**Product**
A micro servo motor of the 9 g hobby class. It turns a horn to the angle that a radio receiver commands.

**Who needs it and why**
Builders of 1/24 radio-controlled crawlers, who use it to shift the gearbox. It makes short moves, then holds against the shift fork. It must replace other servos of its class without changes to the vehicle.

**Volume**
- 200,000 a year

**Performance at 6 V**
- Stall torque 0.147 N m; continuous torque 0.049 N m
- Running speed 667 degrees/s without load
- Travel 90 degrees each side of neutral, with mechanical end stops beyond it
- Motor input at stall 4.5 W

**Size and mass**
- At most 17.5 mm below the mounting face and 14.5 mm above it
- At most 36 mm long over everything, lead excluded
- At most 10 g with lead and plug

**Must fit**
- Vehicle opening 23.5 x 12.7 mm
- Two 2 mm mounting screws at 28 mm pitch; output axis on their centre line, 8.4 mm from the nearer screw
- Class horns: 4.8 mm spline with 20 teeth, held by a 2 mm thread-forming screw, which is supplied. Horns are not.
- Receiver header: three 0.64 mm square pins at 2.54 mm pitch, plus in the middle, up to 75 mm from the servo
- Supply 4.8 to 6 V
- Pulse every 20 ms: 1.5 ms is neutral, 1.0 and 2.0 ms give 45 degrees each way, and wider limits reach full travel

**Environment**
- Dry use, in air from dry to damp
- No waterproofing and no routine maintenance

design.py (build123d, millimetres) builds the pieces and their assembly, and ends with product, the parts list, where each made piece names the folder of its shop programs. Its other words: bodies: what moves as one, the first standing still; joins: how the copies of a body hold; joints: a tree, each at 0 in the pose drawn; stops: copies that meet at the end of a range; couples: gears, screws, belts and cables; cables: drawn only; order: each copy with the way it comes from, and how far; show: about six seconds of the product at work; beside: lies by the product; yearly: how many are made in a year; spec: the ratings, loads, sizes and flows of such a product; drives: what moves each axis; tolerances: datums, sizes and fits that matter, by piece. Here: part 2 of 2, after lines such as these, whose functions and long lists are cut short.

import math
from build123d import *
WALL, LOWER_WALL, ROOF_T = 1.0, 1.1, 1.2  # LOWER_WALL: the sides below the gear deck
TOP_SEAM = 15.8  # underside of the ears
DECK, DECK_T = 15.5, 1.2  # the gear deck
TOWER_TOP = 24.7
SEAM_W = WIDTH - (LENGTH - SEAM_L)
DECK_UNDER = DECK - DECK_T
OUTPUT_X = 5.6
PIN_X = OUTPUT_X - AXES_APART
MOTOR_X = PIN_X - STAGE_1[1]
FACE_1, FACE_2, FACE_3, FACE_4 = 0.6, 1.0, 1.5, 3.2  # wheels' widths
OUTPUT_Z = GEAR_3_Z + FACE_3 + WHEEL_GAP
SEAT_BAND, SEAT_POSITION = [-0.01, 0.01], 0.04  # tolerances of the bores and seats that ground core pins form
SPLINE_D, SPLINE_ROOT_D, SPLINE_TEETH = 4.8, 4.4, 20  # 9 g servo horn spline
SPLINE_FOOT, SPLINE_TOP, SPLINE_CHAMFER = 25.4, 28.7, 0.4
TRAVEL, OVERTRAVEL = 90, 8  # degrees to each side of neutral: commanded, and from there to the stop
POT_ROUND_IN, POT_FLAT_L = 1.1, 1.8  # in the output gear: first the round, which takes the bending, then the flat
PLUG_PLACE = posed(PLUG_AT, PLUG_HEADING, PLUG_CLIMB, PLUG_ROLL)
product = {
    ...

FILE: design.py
    # The lead is crimped and soldered to the board beforehand. The board goes over the motor's rear bush, tags and legs, which are
    # then soldered from the open side. The gears go on greased, with the potentiometer centred.
    "order": [
        {"put": ["Middle case-1"]},
        {"put": ["Gear pin-1"], "from": [0, 0, 1], "travel": 6},
        {"group": "motor", "steps": [
            {"put": ["Motor can-1", "Motor end cap-1", "Motor rotor-1"]},
            {"put": ["Motor pinion-1"], "from": [0, 0, 1], "travel": 4}]},
        {"put": ["@motor"], "from": [0, 0, -1], "travel": 16},
        {"put": ["Potentiometer body-1", "Potentiometer shaft-1"], "from": [0, 0, -1], "travel": 21},
        {"put": ["Control board-1"], "from": [0, 0, -1], "travel": 6},
        {"put": ["First gear-1"], "from": [0, 0, 1], "travel": 11},
        {"put": ["Second gear-1"], "from": [0, 0, 1], "travel": 10},
        {"put": ["Third gear-1"], "from": [0, 0, 1], "travel": 9},
        {"put": ["Output gear-1"], "from": [0, 0, 1], "travel": 7},
        {"put": ["Top case-1"], "from": [0, 0, 1], "travel": 15},
        {"put": ["Bottom cover-1"], "from": [0, 0, -1], "travel": 6},
        {"put": [f"Case screw-{n}" for n in (1, 2, 3, 4)], "from": [0, 0, -1], "travel": 21},
        {"group": "plug", "steps": [
            {"put": ["Plug housing-1"]},
            {"put": [f"Socket contact-{n}" for n in (1, 2, 3)], "from": list(-Plane(PLUG_PLACE).x_dir), "travel": 15}]},
        {"put": ["@plug"], "from": [0, 0, 1], "travel": 10},
        {"put": ["Horn screw-1"], "from": [0, 0, 1], "travel": 10},
    ],
    "tolerances": {
        "Middle case": {"datums": [[0, SEAM_W / 2 - WALL / 2, TOP_SEAM], [PIN_X, 0, DECK_UNDER]], "features": [
            {"at": [PIN_X, 0, DECK_UNDER], "size": SEAT_BAND},
            *[{"at": [x, 0, DECK - DECK_T / 2], "size": SEAT_BAND, "position": SEAT_POSITION} for x in (MOTOR_X, OUTPUT_X)]]},
        "Top case": {"features": [{"at": [x, 0, TOWER_TOP - WALL / 2], "size": SEAT_BAND, "position": SEAT_POSITION} for x in (PIN_X, OUTPUT_X)]},
        **{name: {"features": [{"at": [0, 0, FACE_3], "size": SEAT_BAND}]} for name in ("First gear", "Second gear", "Third gear", "Motor pinion")},
        "Output gear": {"features": [{"at": [0, 0, POT_ROUND_IN / 2], "size": SEAT_BAND}, {"at": [SPLINE_D / 2, 0, TOWER_TOP - OUTPUT_Z], "size": SEAT_BAND}]},
    },
    "beside": ["Horn screw-1"],
    "show": [
        {"move": {"output": 45}, "seconds": 1},
        {"move": {"output": -45}, "seconds": 1.2},
        {"move": {"output": TRAVEL}, "seconds": 1.4},
        {"move": {"output": -TRAVEL}, "seconds": 1.6},
        {"move": {"output": 0}, "seconds": 1},
    ],
    "spec": {"grams": 9, "volts": 6, "watts": 4.5, "size": [None, None, SPLINE_TOP],
             "loads": [{"joint": "output", "newton_metres": 0.147}]},
}
